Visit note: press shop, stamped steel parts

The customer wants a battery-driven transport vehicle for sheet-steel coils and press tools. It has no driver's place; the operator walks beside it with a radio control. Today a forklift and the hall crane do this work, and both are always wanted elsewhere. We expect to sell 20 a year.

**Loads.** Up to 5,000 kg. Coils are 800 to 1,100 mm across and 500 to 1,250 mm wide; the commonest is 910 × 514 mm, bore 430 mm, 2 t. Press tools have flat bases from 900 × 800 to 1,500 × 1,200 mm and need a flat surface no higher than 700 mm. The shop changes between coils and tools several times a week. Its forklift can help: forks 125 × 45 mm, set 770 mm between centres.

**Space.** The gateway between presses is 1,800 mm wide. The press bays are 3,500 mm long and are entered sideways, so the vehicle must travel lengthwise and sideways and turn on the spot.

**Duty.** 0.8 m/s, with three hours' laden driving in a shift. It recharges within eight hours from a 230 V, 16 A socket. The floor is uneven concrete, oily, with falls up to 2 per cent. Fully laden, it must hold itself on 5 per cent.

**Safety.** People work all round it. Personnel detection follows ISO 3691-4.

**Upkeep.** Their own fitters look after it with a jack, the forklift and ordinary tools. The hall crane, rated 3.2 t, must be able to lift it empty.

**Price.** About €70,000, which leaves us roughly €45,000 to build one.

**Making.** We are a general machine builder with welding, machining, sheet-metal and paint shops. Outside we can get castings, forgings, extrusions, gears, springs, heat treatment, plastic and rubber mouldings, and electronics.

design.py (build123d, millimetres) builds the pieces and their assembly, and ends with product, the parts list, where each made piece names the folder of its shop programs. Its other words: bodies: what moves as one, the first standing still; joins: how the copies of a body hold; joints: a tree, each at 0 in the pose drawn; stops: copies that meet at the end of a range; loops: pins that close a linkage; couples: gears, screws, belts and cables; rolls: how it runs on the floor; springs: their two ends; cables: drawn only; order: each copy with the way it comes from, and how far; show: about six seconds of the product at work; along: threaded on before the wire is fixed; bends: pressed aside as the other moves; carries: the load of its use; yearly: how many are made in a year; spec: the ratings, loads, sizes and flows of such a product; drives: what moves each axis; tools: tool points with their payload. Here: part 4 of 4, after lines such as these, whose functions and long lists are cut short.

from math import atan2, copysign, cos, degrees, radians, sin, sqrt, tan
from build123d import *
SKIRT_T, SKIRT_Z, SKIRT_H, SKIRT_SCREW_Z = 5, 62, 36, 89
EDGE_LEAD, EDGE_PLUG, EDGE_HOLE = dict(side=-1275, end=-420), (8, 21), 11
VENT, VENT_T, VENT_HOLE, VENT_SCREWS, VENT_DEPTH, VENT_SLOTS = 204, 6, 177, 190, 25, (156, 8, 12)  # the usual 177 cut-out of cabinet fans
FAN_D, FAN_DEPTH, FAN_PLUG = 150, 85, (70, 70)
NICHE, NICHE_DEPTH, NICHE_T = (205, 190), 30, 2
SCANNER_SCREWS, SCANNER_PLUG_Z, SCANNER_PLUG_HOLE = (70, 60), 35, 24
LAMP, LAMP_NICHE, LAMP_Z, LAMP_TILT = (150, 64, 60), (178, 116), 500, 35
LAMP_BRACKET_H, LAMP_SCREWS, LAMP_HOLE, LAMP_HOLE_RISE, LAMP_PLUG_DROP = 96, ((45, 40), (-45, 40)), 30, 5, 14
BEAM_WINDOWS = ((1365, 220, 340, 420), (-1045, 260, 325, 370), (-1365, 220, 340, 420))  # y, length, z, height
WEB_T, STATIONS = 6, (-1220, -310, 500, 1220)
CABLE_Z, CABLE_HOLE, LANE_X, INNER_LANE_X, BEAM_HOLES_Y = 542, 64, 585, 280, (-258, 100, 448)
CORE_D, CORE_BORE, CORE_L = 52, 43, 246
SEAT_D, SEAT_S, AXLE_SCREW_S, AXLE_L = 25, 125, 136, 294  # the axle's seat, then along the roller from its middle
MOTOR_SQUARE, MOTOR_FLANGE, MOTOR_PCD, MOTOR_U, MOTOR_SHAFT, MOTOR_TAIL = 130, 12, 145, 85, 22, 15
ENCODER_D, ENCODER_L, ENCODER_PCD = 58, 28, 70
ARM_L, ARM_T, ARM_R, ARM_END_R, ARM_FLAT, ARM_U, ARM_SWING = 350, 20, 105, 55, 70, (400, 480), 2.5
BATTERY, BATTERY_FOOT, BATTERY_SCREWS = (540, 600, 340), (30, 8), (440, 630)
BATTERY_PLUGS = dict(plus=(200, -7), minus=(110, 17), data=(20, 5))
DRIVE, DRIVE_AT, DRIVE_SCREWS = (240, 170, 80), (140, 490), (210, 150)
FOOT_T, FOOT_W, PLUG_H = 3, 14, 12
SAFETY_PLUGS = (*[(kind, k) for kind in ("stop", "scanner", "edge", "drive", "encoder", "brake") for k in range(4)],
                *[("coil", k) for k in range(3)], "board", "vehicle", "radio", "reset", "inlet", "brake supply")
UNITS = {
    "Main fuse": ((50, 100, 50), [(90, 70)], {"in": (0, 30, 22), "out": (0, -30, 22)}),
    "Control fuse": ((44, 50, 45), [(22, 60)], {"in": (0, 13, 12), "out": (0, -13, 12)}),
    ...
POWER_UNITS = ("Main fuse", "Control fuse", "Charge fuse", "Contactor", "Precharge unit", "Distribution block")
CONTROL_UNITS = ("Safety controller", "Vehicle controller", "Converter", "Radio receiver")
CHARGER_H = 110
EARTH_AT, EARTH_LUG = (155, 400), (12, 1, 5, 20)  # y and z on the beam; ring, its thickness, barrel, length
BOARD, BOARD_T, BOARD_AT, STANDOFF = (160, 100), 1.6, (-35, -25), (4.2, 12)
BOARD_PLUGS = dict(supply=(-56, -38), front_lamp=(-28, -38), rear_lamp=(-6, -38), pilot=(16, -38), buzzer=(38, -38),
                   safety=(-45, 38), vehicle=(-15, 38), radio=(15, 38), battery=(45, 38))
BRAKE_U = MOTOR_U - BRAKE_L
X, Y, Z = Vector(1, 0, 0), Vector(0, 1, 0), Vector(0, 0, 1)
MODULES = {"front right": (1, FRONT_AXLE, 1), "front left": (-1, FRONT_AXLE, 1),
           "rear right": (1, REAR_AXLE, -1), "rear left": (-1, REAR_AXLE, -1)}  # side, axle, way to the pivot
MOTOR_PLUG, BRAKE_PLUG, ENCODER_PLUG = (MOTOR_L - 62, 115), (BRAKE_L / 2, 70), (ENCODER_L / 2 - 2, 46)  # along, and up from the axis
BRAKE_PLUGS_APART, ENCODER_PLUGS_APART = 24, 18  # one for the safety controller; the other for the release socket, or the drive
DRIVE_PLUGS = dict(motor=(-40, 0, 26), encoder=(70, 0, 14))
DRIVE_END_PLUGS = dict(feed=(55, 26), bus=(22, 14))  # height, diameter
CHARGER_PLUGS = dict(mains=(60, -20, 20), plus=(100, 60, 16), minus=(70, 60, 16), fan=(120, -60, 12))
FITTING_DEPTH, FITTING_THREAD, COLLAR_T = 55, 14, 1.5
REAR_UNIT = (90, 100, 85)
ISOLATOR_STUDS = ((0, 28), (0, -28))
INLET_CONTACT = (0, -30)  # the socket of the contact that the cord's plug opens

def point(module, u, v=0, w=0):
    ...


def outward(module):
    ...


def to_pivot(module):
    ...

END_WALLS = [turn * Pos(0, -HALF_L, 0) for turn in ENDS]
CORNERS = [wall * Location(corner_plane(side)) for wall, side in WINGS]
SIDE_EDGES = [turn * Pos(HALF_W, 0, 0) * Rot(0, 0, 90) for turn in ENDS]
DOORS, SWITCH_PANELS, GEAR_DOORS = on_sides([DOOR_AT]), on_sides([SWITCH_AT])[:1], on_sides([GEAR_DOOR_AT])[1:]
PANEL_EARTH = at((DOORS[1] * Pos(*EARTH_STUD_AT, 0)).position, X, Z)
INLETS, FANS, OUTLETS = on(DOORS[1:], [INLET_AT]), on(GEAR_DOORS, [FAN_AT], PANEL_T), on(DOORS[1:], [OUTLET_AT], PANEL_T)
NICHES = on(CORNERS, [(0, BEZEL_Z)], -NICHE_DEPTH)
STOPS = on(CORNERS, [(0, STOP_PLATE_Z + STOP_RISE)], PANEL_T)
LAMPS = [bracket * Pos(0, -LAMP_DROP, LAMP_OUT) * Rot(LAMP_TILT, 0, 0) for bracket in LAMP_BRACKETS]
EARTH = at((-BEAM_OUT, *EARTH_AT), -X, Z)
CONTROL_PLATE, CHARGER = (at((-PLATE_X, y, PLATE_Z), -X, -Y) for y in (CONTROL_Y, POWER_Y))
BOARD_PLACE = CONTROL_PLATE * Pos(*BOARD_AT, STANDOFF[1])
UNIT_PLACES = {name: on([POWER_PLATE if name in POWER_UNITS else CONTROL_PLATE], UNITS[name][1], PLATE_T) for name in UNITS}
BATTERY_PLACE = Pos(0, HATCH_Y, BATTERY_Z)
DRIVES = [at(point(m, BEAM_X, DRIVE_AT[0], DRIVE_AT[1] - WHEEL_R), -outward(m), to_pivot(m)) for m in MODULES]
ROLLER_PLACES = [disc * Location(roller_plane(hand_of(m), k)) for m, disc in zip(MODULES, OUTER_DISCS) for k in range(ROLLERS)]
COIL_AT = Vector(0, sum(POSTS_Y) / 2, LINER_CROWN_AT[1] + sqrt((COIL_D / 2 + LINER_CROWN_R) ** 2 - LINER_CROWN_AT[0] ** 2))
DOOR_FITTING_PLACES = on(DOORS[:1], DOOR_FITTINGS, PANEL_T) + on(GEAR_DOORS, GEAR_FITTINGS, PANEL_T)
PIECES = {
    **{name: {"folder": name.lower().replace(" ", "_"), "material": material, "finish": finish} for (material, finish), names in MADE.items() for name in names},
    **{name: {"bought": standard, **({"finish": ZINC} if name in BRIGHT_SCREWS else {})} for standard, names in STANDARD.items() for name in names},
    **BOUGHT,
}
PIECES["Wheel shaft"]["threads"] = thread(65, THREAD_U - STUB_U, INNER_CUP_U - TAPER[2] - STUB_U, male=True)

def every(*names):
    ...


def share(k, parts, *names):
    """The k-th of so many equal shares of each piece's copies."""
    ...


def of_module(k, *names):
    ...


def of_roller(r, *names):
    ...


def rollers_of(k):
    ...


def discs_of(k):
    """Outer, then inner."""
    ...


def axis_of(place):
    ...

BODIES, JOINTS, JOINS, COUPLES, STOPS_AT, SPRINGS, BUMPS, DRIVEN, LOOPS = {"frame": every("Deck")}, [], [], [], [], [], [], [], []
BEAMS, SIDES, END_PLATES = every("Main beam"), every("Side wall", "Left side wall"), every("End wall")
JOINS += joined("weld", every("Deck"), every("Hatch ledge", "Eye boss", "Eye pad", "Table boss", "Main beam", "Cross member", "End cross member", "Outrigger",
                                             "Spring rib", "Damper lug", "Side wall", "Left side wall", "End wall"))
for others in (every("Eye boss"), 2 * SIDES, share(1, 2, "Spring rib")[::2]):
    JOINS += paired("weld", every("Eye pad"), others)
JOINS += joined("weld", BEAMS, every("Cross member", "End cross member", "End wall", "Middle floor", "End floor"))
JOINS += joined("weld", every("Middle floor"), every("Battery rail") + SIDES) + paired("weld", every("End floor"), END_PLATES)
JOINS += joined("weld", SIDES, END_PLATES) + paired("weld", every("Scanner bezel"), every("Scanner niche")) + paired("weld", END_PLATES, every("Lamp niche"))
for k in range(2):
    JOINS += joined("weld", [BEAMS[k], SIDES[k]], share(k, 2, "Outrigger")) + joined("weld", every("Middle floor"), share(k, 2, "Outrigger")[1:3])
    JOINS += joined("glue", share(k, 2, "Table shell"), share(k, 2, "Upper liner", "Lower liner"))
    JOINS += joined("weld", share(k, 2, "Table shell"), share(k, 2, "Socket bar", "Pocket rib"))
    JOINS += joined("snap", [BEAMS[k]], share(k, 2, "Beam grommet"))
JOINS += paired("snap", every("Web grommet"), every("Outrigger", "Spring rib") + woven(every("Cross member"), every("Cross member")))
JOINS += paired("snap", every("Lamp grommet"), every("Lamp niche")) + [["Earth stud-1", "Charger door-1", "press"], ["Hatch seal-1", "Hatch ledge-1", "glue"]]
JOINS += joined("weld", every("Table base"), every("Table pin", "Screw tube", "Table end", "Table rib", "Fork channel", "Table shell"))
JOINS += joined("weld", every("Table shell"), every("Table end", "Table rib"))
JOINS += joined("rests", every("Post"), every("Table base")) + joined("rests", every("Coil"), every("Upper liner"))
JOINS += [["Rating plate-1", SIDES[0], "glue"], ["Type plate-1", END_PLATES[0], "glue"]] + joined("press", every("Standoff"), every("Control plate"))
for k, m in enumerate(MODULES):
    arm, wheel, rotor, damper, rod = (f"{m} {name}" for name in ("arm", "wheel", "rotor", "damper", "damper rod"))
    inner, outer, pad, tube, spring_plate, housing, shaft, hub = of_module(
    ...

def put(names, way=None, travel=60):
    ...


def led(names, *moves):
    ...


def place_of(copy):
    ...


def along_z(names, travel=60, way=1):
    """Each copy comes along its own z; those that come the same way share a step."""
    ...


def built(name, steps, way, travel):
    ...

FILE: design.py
def arm_steps(k, out):
    return [put(of_module(k, "Inner arm plate")), put(of_module(k, "Pivot tube"), out, 60), put(of_module(k, "Arm web"), out, 80),
            put(of_module(k, "Outer arm plate"), out, 260), put(of_module(k, "Spring pad"), Z), put(of_module(k, "Spring spigot")[1:], Z),
            *along_z(of_module(k, "Pivot bush"), way=-1), *along_z(of_module(k, "Grease nipple"), 20)]


def housing_steps(k, out):
    # Each cup is pressed into the housing before its greased cone comes; here the two come in one step
    shaft = built(f"shaft {k + 1}", [put(of_module(k, "Wheel shaft")), put(of_module(k, "Outer bearing cup", "Outer bearing cone"), -out, 220)], out, 240)
    return [put(of_module(k, "Bearing housing")), *shaft, put(of_module(k, "Shaft seal"), out, 200),
            put(of_module(k, "Bearing cup", "Bearing cone"), -out, 130), put(of_module(k, "Lock nut"), -out, 110),
            put(of_module(k, "Housing plug"), -Z, 20), put(of_module(k, "Reducer key"), Z)]


def roller_steps(r):
    """The tread is moulded onto its core. The roller is greased and closed on the bench, and goes into the wheel, or comes out of it, whole."""
    needles = of_roller(r, "Needle bearing")
    steps = [put(of_roller(r, "Roller core")), *along_z(of_roller(r, "Roller tread"), CORE_L + 10), *along_z(needles[1:]),
             *along_z(of_roller(r, "Roller axle"), AXLE_L), *along_z(needles[:1], 80), *along_z(of_roller(r, "Thrust bearing"))]
    for end, (collar, seal) in enumerate(zip(of_roller(r, "Thrust collar"), of_roller(r, "Roller seal")), 1):
        steps += built(f"collar {r + 1}.{end}", [put([collar]), *along_z([seal], 20)], axis_of(place_of(collar)), 40)
    return steps


def wheel_steps(k):
    steps = [put(of_module(k, "Hub")), *along_z(of_module(k, "Disc dowel")), *along_z(discs_of(k)), *along_z(of_module(k, "Disc screw"))]
    for r in rollers_of(k):
        radial = ROLLER_PLACES[r].x_axis.direction
        steps += built(f"roller {r + 1}", roller_steps(r), radial, 110) + [put(of_roller(r, "Axle screw"), radial)]
    return steps


def module_steps(k, m):
    out = outward(m)
    return [*arm_steps(k, out), *built(f"{m} bearing", housing_steps(k, out), -out, 340),
            *built(f"{m} reducer", [put(of_module(k, "Reducer case", "Reducer output", "Reducer input")), put(of_module(k, "Flange O-ring"), out)], -out, 100),
            put(of_module(k, "Flange screw"), -out), put(of_module(k, "Motor stator", "Motor rotor"), -out, 80), put(of_module(k, "Motor screw"), -out, 40),
            put(of_module(k, "Brake body", "Brake disc"), -out, 80), put(of_module(k, "Brake screw"), -out), put(of_module(k, "Encoder case", "Encoder hub"), -out),
            put(of_module(k, "Encoder screw"), -out), put(of_module(k, "Wheel key"), Z), *built(f"{m} mecanum wheel", wheel_steps(k), out, 220),
            put(of_module(k, "Hub cap"), out), put(of_module(k, "Cap screw"), out), put(of_module(k, "Suspension spring"), Z),
            put(of_module(k, "Damper tube", "Damper rod"), -out), put(of_module(k, "Damper screw")[:1], -out)]


def unit_steps(units, screws, out):
    return [put(every(*units), out), put(every(screws), out, 30)]


ORDER = [put(every("Deck")), put(every("Hatch ledge", "Eye boss", "Table boss"), -Z), put(every("Eye pad"), -Z)]
for k, side in enumerate((X, -X)):
    ORDER += built(f"beam {k + 1}", [put([BEAMS[k]]), put(every("Inner lug")[k::2], side)], -Z, 100)
ORDER += [put(every("Cross member", "End cross member"), -Z, 540), put(every("Outrigger", "Spring rib"), -Z, 540), put(every("Damper lug"), -Z, 540)]
for k, m in enumerate(MODULES):
    ORDER += built(f"{m} spring seat", [put(of_module(k, "Spring plate")), put(of_module(k, "Spring spigot")[:1], -Z)], -Z, 520)
for k, side in enumerate((X, -X)):
    ORDER += built(f"side {k + 1}", [put([SIDES[k]]), put(every("Outer lug")[k::2], -side)], side, 100)
for k, end in enumerate((-Y, Y)):
    ORDER += built(f"end {k + 1}", [put([END_PLATES[k]]), put(share(k, 2, "Lamp niche"), -end)], end, 260)
ORDER += built("floor", [put(every("Middle floor")), put(every("Battery rail"), Z)], -Z, 100) + [put(every("End floor"), -Z)]
# The frame is now stress relieved, its lugs are faced, bored in line from outside through wall and beam,
# its table bosses are drilled and tapped, and it is painted
ORDER += along_z(every("Beam grommet", "Web grommet", "Lamp grommet"), 30) + [put(every("Bump buffer"), -Z, 400)]
for k, m in enumerate(MODULES):
    ORDER += [led(of_module(k, name), outward(m) * -off, Z * -560) for name, off in (("Servo drive", 30), ("Drive screw", 120))]
# An arm is pinned hanging 3 degrees down, its spring slack, and is then lifted 3 mm for its stop pin; here it goes in at ride height
for k, m in enumerate(MODULES):
    ORDER += built(f"{m} module", module_steps(k, m), -Z, 520) + [put(of_module(k, "Pivot pin"), -outward(m), 420)]
    ORDER += built(f"{m} stop", [put(of_module(k, "Stop pin")), put(of_module(k, "Buffer sleeve"), outward(m))], -outward(m), 110)
    ORDER += [put(of_module(k, "Keeper plate"), -Z, 200), put(of_module(k, "Keeper screw"), -outward(m), 30), put(of_module(k, "Damper screw")[1:], -outward(m), 170)]
ORDER += along_z(every("Wall plug"), 20) + along_z(every("Rubber mount"), 420)
ORDER += built("power gear", [put(every("Power plate")), *unit_steps(POWER_UNITS, "Power unit screw", X)], X, 420)
ORDER += built("control gear", [put(every("Control plate")), put(every("Standoff"), X, 20), *unit_steps(CONTROL_UNITS, "Control unit screw", -X),
                                put(every("Control board"), -X), put(every("Board screw"), -X, 30)], -X, 420)
ORDER += [put(["Earth lug-1"], -X, 420), put(every("Earth screw"), -X, 420), put(every("Charger"), -X, 420), *along_z(every("Plate screw"), 420)]
ORDER += [put(every("Battery"), Z, 540), put(every("Battery screw"), Z, 540)]
for k, corner in enumerate(CORNERS):
    out = corner.z_axis.direction
    ORDER += built(f"scanner {k + 1}", [put(of_module(k, "Scanner niche")), put(of_module(k, "Scanner bezel"), out), put(of_module(k, "Scanner"), out, 100),
                                        put(of_module(k, "Scanner screw"), -out, 30)], out, 110)
    ORDER += built(f"stop button {k + 1}", [put(of_module(k, "Stop plate")), put(of_module(k, "Stop collar"), out), put(of_module(k, "Stop button"), out, 70),
                                            put([every("Fitting nut")[k]], -out, 70)], out, 80)
for side, door, fittings, nuts in ((X, "Control door", ("Pilot lamp", "Reset button", "Buzzer"), every("Fitting nut")[4:7]),
                                   (-X, "Gear door", ("Aerial", "Release socket"), every("Fitting nut")[7:])):
    ORDER += built(f"fitted {door.lower()}", [put(every(door)), put(every(*fittings), side, 70), put(nuts, -side, 70)], side, 80)
PANEL_STEPS = ([put(every("Switch panel"))], [put(every("Charger door")), put(every("Earth stud"), -X, 20), put(["Earth lug-2"], X, 20), put(every("Earth nut"), X, 20)])
for k, (side, unit) in enumerate(((X, "Isolator"), (-X, "Charging inlet"))):
    ORDER += built(f"fitted {unit.lower()}", [*PANEL_STEPS[k], put(every(unit), -side), put(share(k, 2, "Switch screw"), side, 30)], side, 120)
for k, end in enumerate((-Y, Y)):
    ORDER += built(f"lamp {k + 1}", [put(share(k, 2, "Lamp bracket")), put(share(k, 2, "Floor lamp"), end, 80), *along_z(share(k, 2, "Lamp screw"), 30)], end, 80)
ORDER += along_z(every("Filter fan", "Outlet filter"), 100) + along_z(every("End panel", "Arch rim", "Rating plate", "Type plate"), 30)
ORDER += along_z(every("Crown washer"), 30) + along_z(every("Panel screw", "Door screw", "Rim screw", "Crown screw", "Bracket screw", "Vent screw"), 70)
for piece in ("skirt", "edge"):
    ORDER += [put([f"Side {piece}-1"], X), put([f"Side {piece}-2"], -X), put([f"End {piece}-1"], -Y), put([f"End {piece}-2"], Y)]
ORDER += along_z(every("Skirt screw"), 30)
ORDER += [put(every("Front belly cover", "Rear belly cover"), -Z, 30), put(every("Belly screw"), -Z, 20)]
ORDER += [put(every("Hatch seal"), Z), put(every("Battery hatch"), Z), put(every("Hatch screw", "Hatch plug"), Z)]
for k in range(2):
    angles = share(k, 2, "Cover angle")
    ORDER += built(f"cover {k + 1}", [put(share(k, 2, "Raised cover")), put(angles[:1], X), put(angles[1:], -X), *along_z(share(k, 2, "Cover screw"), 30),
                                      *along_z(share(k, 2, "Cover nut"), 30)], Z, 60)
ORDER += [put(every("Angle screw", "Lifting eye", "Lashing plug"), Z)]
TABLE_STEPS = [put(every("Table base")), put(every("Table pin", "Screw tube", "Table end", "Table rib", "Fork channel"), Z, 90)]
for k in range(2):
    TABLE_STEPS += built(f"slope {k + 1}", [put(share(k, 2, "Table shell")), put(share(k, 2, "Socket bar"), -Z), put(share(k, 2, "Pocket rib"), -Z, 280)], Z, 300)
ORDER += built("V table", TABLE_STEPS + along_z(every("Upper liner", "Lower liner"), 30), Z, 100)
ORDER += [put(every("Table washer"), Z), put(every("Table screw"), Z, 320), put(every("Coil"), Z, 300), put(every("Post"), Z, 160)]


# ================================================================ cables
def run(d, finish, corners, last="frame"):
    """A cable along a line of corners, each rounded to three and a third diameters; its end may lie on another body."""
    corners = [Vector(c) for c in corners]
    ways = [(b - a).normalized() for a, b in zip(corners, corners[1:])]
    points = [(corners[0], ways[0])]
    for corner, a, b in zip(corners[1:], ways, ways[1:]):
        back = 10 * d / 3 * tan(radians(a.get_angle(b)) / 2)
        if back > 0.01:
            if (corner - a * back - points[-1][0]).dot(a) > 2:
                points.append((corner - a * back, a))
            points.append((corner + b * back, b))
    through = [["frame", p, way] for p, way in points if (p - corners[-1]).length > 2] + [[last, corners[-1], ways[-1]]]
    return {"d": d, "finish": finish, "through": through}


def spot(place, x, y, z):
    return (place * Pos(x, y, z)).position


def socket(name, key, k=0):
    case, _, sockets = UNITS[name]
    return spot(UNIT_PLACES[name][k], *sockets[key][:2], case[2] + PLUG_H)


def board_plug(key):
    return spot(BOARD_PLACE, *BOARD_PLUGS[key], BOARD_T)


def battery_plug(key):
    return spot(BATTERY_PLACE, *BATTERY_PLUGS[key], BATTERY[2] + PLUG_H)


def across(a, b, x):
    """From one point to another in a side bay, by way of the upright plane at x."""
    return [a, (x, a.Y, a.Z), (x, b.Y, b.Z), b]


def over(a, b, xa, xb, hole, sideways, rise):
    """From one side bay to the other, through both beams in front of the battery (hole 0), above it (1) or behind it (2)."""
    middle = Vector(0, BEAM_HOLES_Y[hole] + sideways, CABLE_Z + rise)
    return across(a, middle, xa)[:3] + across(middle, b, xb)[1:]


def to_bay(m, start, x, lane, sideways, rise):
    """From a side bay through the beam and the cross member into a drive bay."""
    side, _, way = MODULES[m]
    hole, lane_x = Vector(0, BEAM_HOLES_Y[1 - way] + sideways * way, CABLE_Z + rise), side * (INNER_LANE_X + lane)
    return across(start, hole + X * lane_x, x) + [(lane_x, STATIONS[1 if way > 0 else 2] - way * 40, hole.Z)]


def to_drive(k, m, start, plug, *route):
    end = spot(DRIVES[k], DRIVE[0] / 2 + PLUG_H, 0, DRIVE_END_PLUGS[plug][0])
    return to_bay(m, start, *route) + [end + to_pivot(m) * 35, end]


def to_corner(m, start, x, lane, rise):
    """From the left bay along the outer lane to behind a corner; the right corners' cables cross in front of or behind the battery."""
    side, _, way = MODULES[m]
    lane_x, z = side * (LANE_X + lane), CABLE_Z + rise
    y = BEAM_HOLES_Y[1 - way] - way * lane
    if side < 0:
        line = [start, (x, start.Y, start.Z), (x, y + way * 50, z), (lane_x, y - way * 10, z)]
    else:
        line = across(start, Vector(lane_x, y, z), x)
    return line + [(lane_x, -way * (STATIONS[3] + 40), z)]


RED, DARK_CABLE, ORANGE, GREY, GREEN = "red rubber", "black rubber", "orange rubber", "grey rubber", "green rubber"
HEAVY, FEED, SINGLE, SIGNAL, LEAD = 14, 15, 8, 7, 5  # 50 mm2 or 4 x 6 mm2; 2 x 10 mm2; 16 mm2; screened multicore; one to four thin cores
ISOLATOR_ENDS = [spot(SWITCH_PANELS[0], x, y, -REAR_UNIT[2] - PLUG_H) for x, y in ISOLATOR_STUDS]
FITTING_ENDS = [spot(place, 0, 0, -FITTING_DEPTH) for place in DOOR_FITTING_PLACES]
INLET_END, CONTACT_END = (spot(INLETS[0], *p, -REAR_UNIT[2] - PLUG_H) for p in ((0, 0), INLET_CONTACT))
EARTH_END, PANEL_EARTH_END = (spot(lug, EARTH_LUG[3], 0, 3) for lug in (EARTH, PANEL_EARTH))
EDGES = [(SIDE_EDGES[0], "side"), (END_WALLS[0], "end"), (END_WALLS[1], "end"), (SIDE_EDGES[1], "side")]  # by the corner that each one's lead comes to
SAFETY = {key: socket("Safety controller", key) for key in SAFETY_PLUGS}
CHARGER_ENDS = {key: spot(CHARGER, x, y, CHARGER_H + PLUG_H) for key, (x, y, _) in CHARGER_PLUGS.items()}


def from_battery(key, end, x, rise):
    start = battery_plug(key)
    return [start] + across(Vector(start.X, start.Y, CABLE_Z + rise), end, x)


# 48 V rail: battery, 190 A rated, 360 A for 10 s -> main fuse 250 A -> isolator -> contactors 1 and 2 (bridged by the precharge unit), in 50 mm2
#   -> distribution block, 63 A a way -> four servo drives (46 A rated, 90 A peak, 2 x 10 mm2) -> motors (4 x 6 mm2, 125 C).
# Behind the isolator a control fuse, 10 A, guards the thin leads (2.5 mm2) to the precharge unit (2.2 A) and the converter (4.3 A drawn).
# 24 V rails: converter -> control board (fuse 6.3 A, 4.3 A drawn) -> safety controller, vehicle controller, radio receiver, lamps, buzzer;
#   converter's second fused output -> the safety controller's brake outputs (3.4 A).
# Vehicle controller: takes the joysticks of the radio set's hand transmitter, which the operator carries, from the receiver by CAN, turns forward,
#   sideways and yaw into four ramped wheel speeds, and sends them on a second CAN, which loops through the safety controller into the drives' cables.
# Each servo drive: its motor and its encoder's first output (5 V) by a cable each; CAN, 24 V for its logic and two torque-off channels from the
#   safety controller.
# Safety controller, hard-wired: each encoder's second output, from which it works out speed, direction and distance without drive or bus;
#   each brake (24 V, 0.85 A), switched on both poles; four stop buttons, four scanners (24 V, 0.3 A), four safety edges and the radio's stop relays
#   on two channels each; the reset button; and the inlet's plug-present contact, which bars travel. It holds both contactors and the precharge relay.
#   Buttons, scanners and radio stop it on a watched ramp of 0.8 m/s2, on which an oily die stays put; then torque and contactors drop and the
#   brakes close. An edge, a speed over its limit (0.8 m/s at most) or a fault does that at once.
#   The scanners stand in the chamfers and see 200 degrees each, which leaves a blind wedge 0.9 m deep at each side and 0.4 m at each end; their fields
#   reach 0.8 m beyond its tip. Each of the four walls has a count of its own: it may close on its wedge at 0.1 m/s only, until it has gone the wedge's
#   depth that way and the wedge holds only floor that was seen empty. The count starts anew whenever that wall stops closing: at each halt, reversal
#   or change between lengthwise and sideways travel. In a turn no point of a wall closes faster. From 0.1 m/s the vehicle stops in 19 of the edges'
#   25 mm, and nothing rigid lies within those: of 53, lamps stand 25 out, the isolator's knob 26; of 100 at the corners, scanners 75.
# Release socket: a pair of wires to each brake, parted from the safety controller's output by diodes in its plug. A 24 V hand pack with a hold-to-run
#   button (3.4 A) opens all four, so that a dead vehicle can be towed; the planetary gears run backward.
# Control board: two floor lamps (0.4 A), pilot lamp, buzzer; CAN to the vehicle and safety controllers, radio receiver and battery.
# 230 V, 16 A: inlet -> charger (3 x 2.5 mm2, with earth). Its 50 A run in 16 mm2 -> charge fuse 63 A -> isolator -> main fuse -> battery, and back by
#   the minus bar: the lead is fused at the battery's end, and is dead with isolator off and cord drawn.
#   The charger's fan output (24 V, 0.35 A) runs the filter fan in the gear door: 70 m3/h pass the control gear, then the charger, and leave by the
#   outlet filter, 10 K warmer for its 235 W.
#   The frame and the charger's door each have an earth wire of their own from the inlet, on a face left bare of paint.
# The cables are laid with their units, and are tied to the frame between the grommets; the ties are left out
CABLES = [
    run(HEAVY, RED, from_battery("plus", socket("Main fuse", "in"), 520, 10)),
    run(HEAVY, DARK_CABLE, from_battery("minus", socket("Distribution block", "minus"), 545, 4)),
    run(HEAVY, RED, across(socket("Main fuse", "out"), ISOLATOR_ENDS[1], 570)),
    run(HEAVY, RED, across(ISOLATOR_ENDS[0], socket("Contactor", "b"), 570)),
    run(HEAVY, RED, across(socket("Contactor", "a"), socket("Contactor", "a", 1), 520)),
    run(HEAVY, RED, across(socket("Contactor", "b", 1), socket("Distribution block", "plus"), 520)),
    run(LEAD, RED, across(socket("Contactor", "b"), socket("Control fuse", "in"), 490)),
    run(LEAD, RED, across(socket("Control fuse", "out"), socket("Precharge unit", "in"), 455)),
    run(LEAD, RED, across(socket("Precharge unit", "out"), socket("Distribution block", "aux"), 470)),
    run(LEAD, RED, over(socket("Control fuse", "out"), socket("Converter", "plus"), 500, -640, 2, 0, -2)),
    run(LEAD, DARK_CABLE, over(socket("Distribution block", "minus"), socket("Converter", "minus"), 505, -646, 2, 0, -10)),
    run(SIGNAL, GREY, across(socket("Converter", "out"), board_plug("supply"), -515)),
    run(SIGNAL, GREY, across(socket("Converter", "brakes"), SAFETY["brake supply"], -525)),
    *[run(LEAD, GREY, over(SAFETY["coil", k], end, -610 - 6 * k, 525 + 6 * k, 2, *lane)) for k, (end, lane) in enumerate(zip(
        (socket("Contactor", "coil"), socket("Contactor", "coil", 1), socket("Precharge unit", "coil")), ((-19, -11), (19, -11), (0, 23))))],
    run(SIGNAL, GREY, across(board_plug("safety"), SAFETY["board"], -500)),
    run(SIGNAL, GREY, across(board_plug("vehicle"), socket("Vehicle controller", "bus"), -505)),
    run(SIGNAL, GREY, across(socket("Vehicle controller", "drives"), SAFETY["vehicle"], -515)),
    run(SIGNAL, GREY, across(board_plug("radio"), socket("Radio receiver", "data"), -460)),
    run(LEAD, GREY, across(socket("Radio receiver", "stop"), SAFETY["radio"], -495)),
    run(SIGNAL, GREY, from_battery("data", board_plug("battery"), -530, -16)),
    *[run(LEAD, GREY, over(start, end, -630 - 6 * k, 640 + 10 * k, 0, *lane)) for k, (start, end, lane) in enumerate(zip(
        (board_plug("pilot"), SAFETY["reset"], board_plug("buzzer")), FITTING_ENDS, ((-19, -11), (19, -11), (0, -10))))],
    run(LEAD, DARK_CABLE, across(socket("Radio receiver", "aerial"), FITTING_ENDS[3], -650)),
    run(LEAD, GREY, across(CONTACT_END, SAFETY["inlet"], -600)),

    run(4, GREEN, [INLET_END, (-620, INLET_END.Y, INLET_END.Z), (-620, EARTH_END.Y, EARTH_END.Z + 30), EARTH_END + Z * 30, EARTH_END]),
    run(4, GREEN, [PANEL_EARTH_END] + across(PANEL_EARTH_END + Z * 20, INLET_END, INLET_END.X + 30)),
    run(10, DARK_CABLE, across(INLET_END, CHARGER_ENDS["mains"], -580)),
    run(HEAVY, RED, across(socket("Contactor", "b"), socket("Charge fuse", "in"), 540)),
    run(SINGLE, RED, over(CHARGER_ENDS["plus"], socket("Charge fuse", "out"), -540, 560, 1, 0, 3)),
    run(SINGLE, DARK_CABLE, over(CHARGER_ENDS["minus"], socket("Distribution block", "minus"), -560, 580, 1, 0, -6)),
    run(LEAD, GREY, across(CHARGER_ENDS["fan"], spot(FANS[0], *FAN_PLUG, -VENT_DEPTH - PLUG_H), -640)),
]
for k, m in enumerate(MODULES):
    side, _, way = MODULES[m]
    CABLES.append(run(FEED, ORANGE, to_drive(k, m, socket("Distribution block", k), "feed", 590 + 16 * (k % 2), -4, 9 * side, 12)))
    CABLES.append(run(SIGNAL, GREY, to_drive(k, m, SAFETY["drive", k], "bus", -550 - 8 * k, 6, 8 * side, -6)))
    encoder, brake = (BRAKE_U - ENCODER_L + ENCODER_PLUG[0], ENCODER_PLUG[1]), (BRAKE_U + BRAKE_PLUG[0], BRAKE_PLUG[1])
    for key, d, finish, (u, w), v in (("motor", HEAVY, ORANGE, (MOTOR_U + MOTOR_PLUG[0], MOTOR_PLUG[1]), 0), ("encoder", SIGNAL, GREEN, encoder, ENCODER_PLUGS_APART / 2)):
        start, end = spot(DRIVES[k], *DRIVE_PLUGS[key][:2], DRIVE[2] + PLUG_H), point(m, u, v, w)
        CABLES.append(run(d, finish, [start, (end.X, start.Y, start.Z), (end.X, end.Y, start.Z), end], f"{m} arm"))
    for start, d, finish, (u, w), v, route in (
            (FITTING_ENDS[4], LEAD, GREY, brake, BRAKE_PLUGS_APART / 2, (-655 - 6 * k, -18, 19 * side, -3)),
            (SAFETY["brake", k], LEAD, GREY, brake, -BRAKE_PLUGS_APART / 2, (-500 - 6 * k, -13, 19 * side, 3)),
            (SAFETY["encoder", k], SIGNAL, GREEN, encoder, -ENCODER_PLUGS_APART / 2, (-526 - 8 * (k % 2), -20, 9 * side, 10))):
        line, end = to_bay(m, start, *route), point(m, u, v, w)
        CABLES.append(run(d, finish, line + [(end.X, *line[-1][1:]), (end.X, end.Y, line[-1][2]), end], f"{m} arm"))
    stop, scanner = spot(STOPS[k], 0, 0, COLLAR_T - FITTING_DEPTH), spot(NICHES[k], 0, SCANNER_PLUG_Z, NICHE_T - PLUG_H)
    inward = -CORNERS[k].z_axis.direction
    CABLES.append(run(LEAD, GREY, to_corner(m, SAFETY["stop", k], -570, 10, -16) + [stop + inward * 40, stop]))
    CABLES.append(run(SIGNAL, GREY, to_corner(m, SAFETY["scanner", k], -580, -8, -18) + [scanner + inward * 45 + Z * (CABLE_Z - 18 - scanner.Z), scanner + inward * 45, scanner]))
    wall, kind = EDGES[k]
    end, behind = (spot(wall, EDGE_LEAD[kind], EDGE_PLUG[1] - SKIRT_T + more, SKIRT_SCREW_Z) for more in (0, 40))
    CABLES.append(run(LEAD, GREY, to_corner(m, SAFETY["edge", k], -590, 1, -21) + [behind + Z * 330, behind, end]))
for k, (m, key) in enumerate((("front left", "front_lamp"), ("rear left", "rear_lamp"))):
    line, way = to_corner(m, board_plug(key), -620, 0, 8), MODULES[m][2]
    end, behind, level = spot(LAMPS[k], 0, -LAMP_PLUG_DROP, -LAMP[2] / 2), spot(LAMPS[k], 0, -LAMP_PLUG_DROP, -LAMP[2] / 2 - 70), BEAM_WINDOWS[0][0] - 40
    CABLES.append(run(LEAD, GREY, line + [(80 - LANE_X, -way * level, LAMP_Z), (0, -way * level, LAMP_Z), behind, end]))

# ================================================================ the product
# At the rated load a front wheel carries 20.6 kN and its spring 19 kN, which brings it up to the bump buffer; spring and buffer together take a
# sideways stop on the brakes in 6 of the 7 mm that are left. Empty, a rear spring carries 3.5 kN, 3 mm off the other end.
# Laden, the nose's safety edge stands 47 off the floor and clears a slope of 5.6% (37 and 4.5% with the load at the table's front).
# The rollers pass at 5.3 Hz per m/s and meet the laden roll near 0.4 m/s; the dampers, 41 kNs/m at each wheel, give that 0.3 of critical damping.
# A post is held at two heights 96 apart: 9 kN at its top, from a coil on the crane, ask 55 kN of its foot, which bears 89.
PAYLOAD_KG = 5000
WHEELS, ARMS = [f"{m} wheel" for m in MODULES], [f"{m} arm" for m in MODULES]

product = {
    "name": "Mecanum transport vehicle for steel coils and press tools",
    "yearly": 20,
    "pieces": PIECES,
    "bodies": BODIES,
    "joins": JOINS,
    "joints": JOINTS,
    "stops": STOPS_AT,
    "loops": LOOPS,
    "couples": COUPLES,
    "springs": SPRINGS,
    "bends": BUMPS,
    "drives": DRIVEN,
    "rolls": {"along": [0, -1, 0], "wheels": [[wheel, *of_module(k, "Roller tread")] for k, wheel in enumerate(WHEELS)]},
    "tools": [{"on": "Table base-1", "at": COIL_AT, "payload_kg": PAYLOAD_KG}],
    "carries": [{"on": every("Upper liner"), "newtons": round(PAYLOAD_KG * 9.81)}],
    "cables": CABLES,
    "order": ORDER,
    "show": [
        {"move": {"roll": 500}, "seconds": 1},
        {"move": {"roll": 700, **dict.fromkeys(ARMS[:2], ARM_SWING)}, "seconds": 0.4, "steady": True},
        {"move": {"roll": 900, **dict.fromkeys(ARMS[:2], 0)}, "seconds": 0.4, "steady": True},
        {"move": {"roll": 1400, **dict.fromkeys(ARMS[2:], ARM_SWING)}, "seconds": 0.8, "steady": True},
        {"move": {"roll": 1600, **dict.fromkeys(ARMS[2:], 0)}, "seconds": 0.6},
        {"move": {"roll": 0}, "seconds": 2.8},
    ],
    "spec": {"grams": 2_000_000, "volts": 48},
}
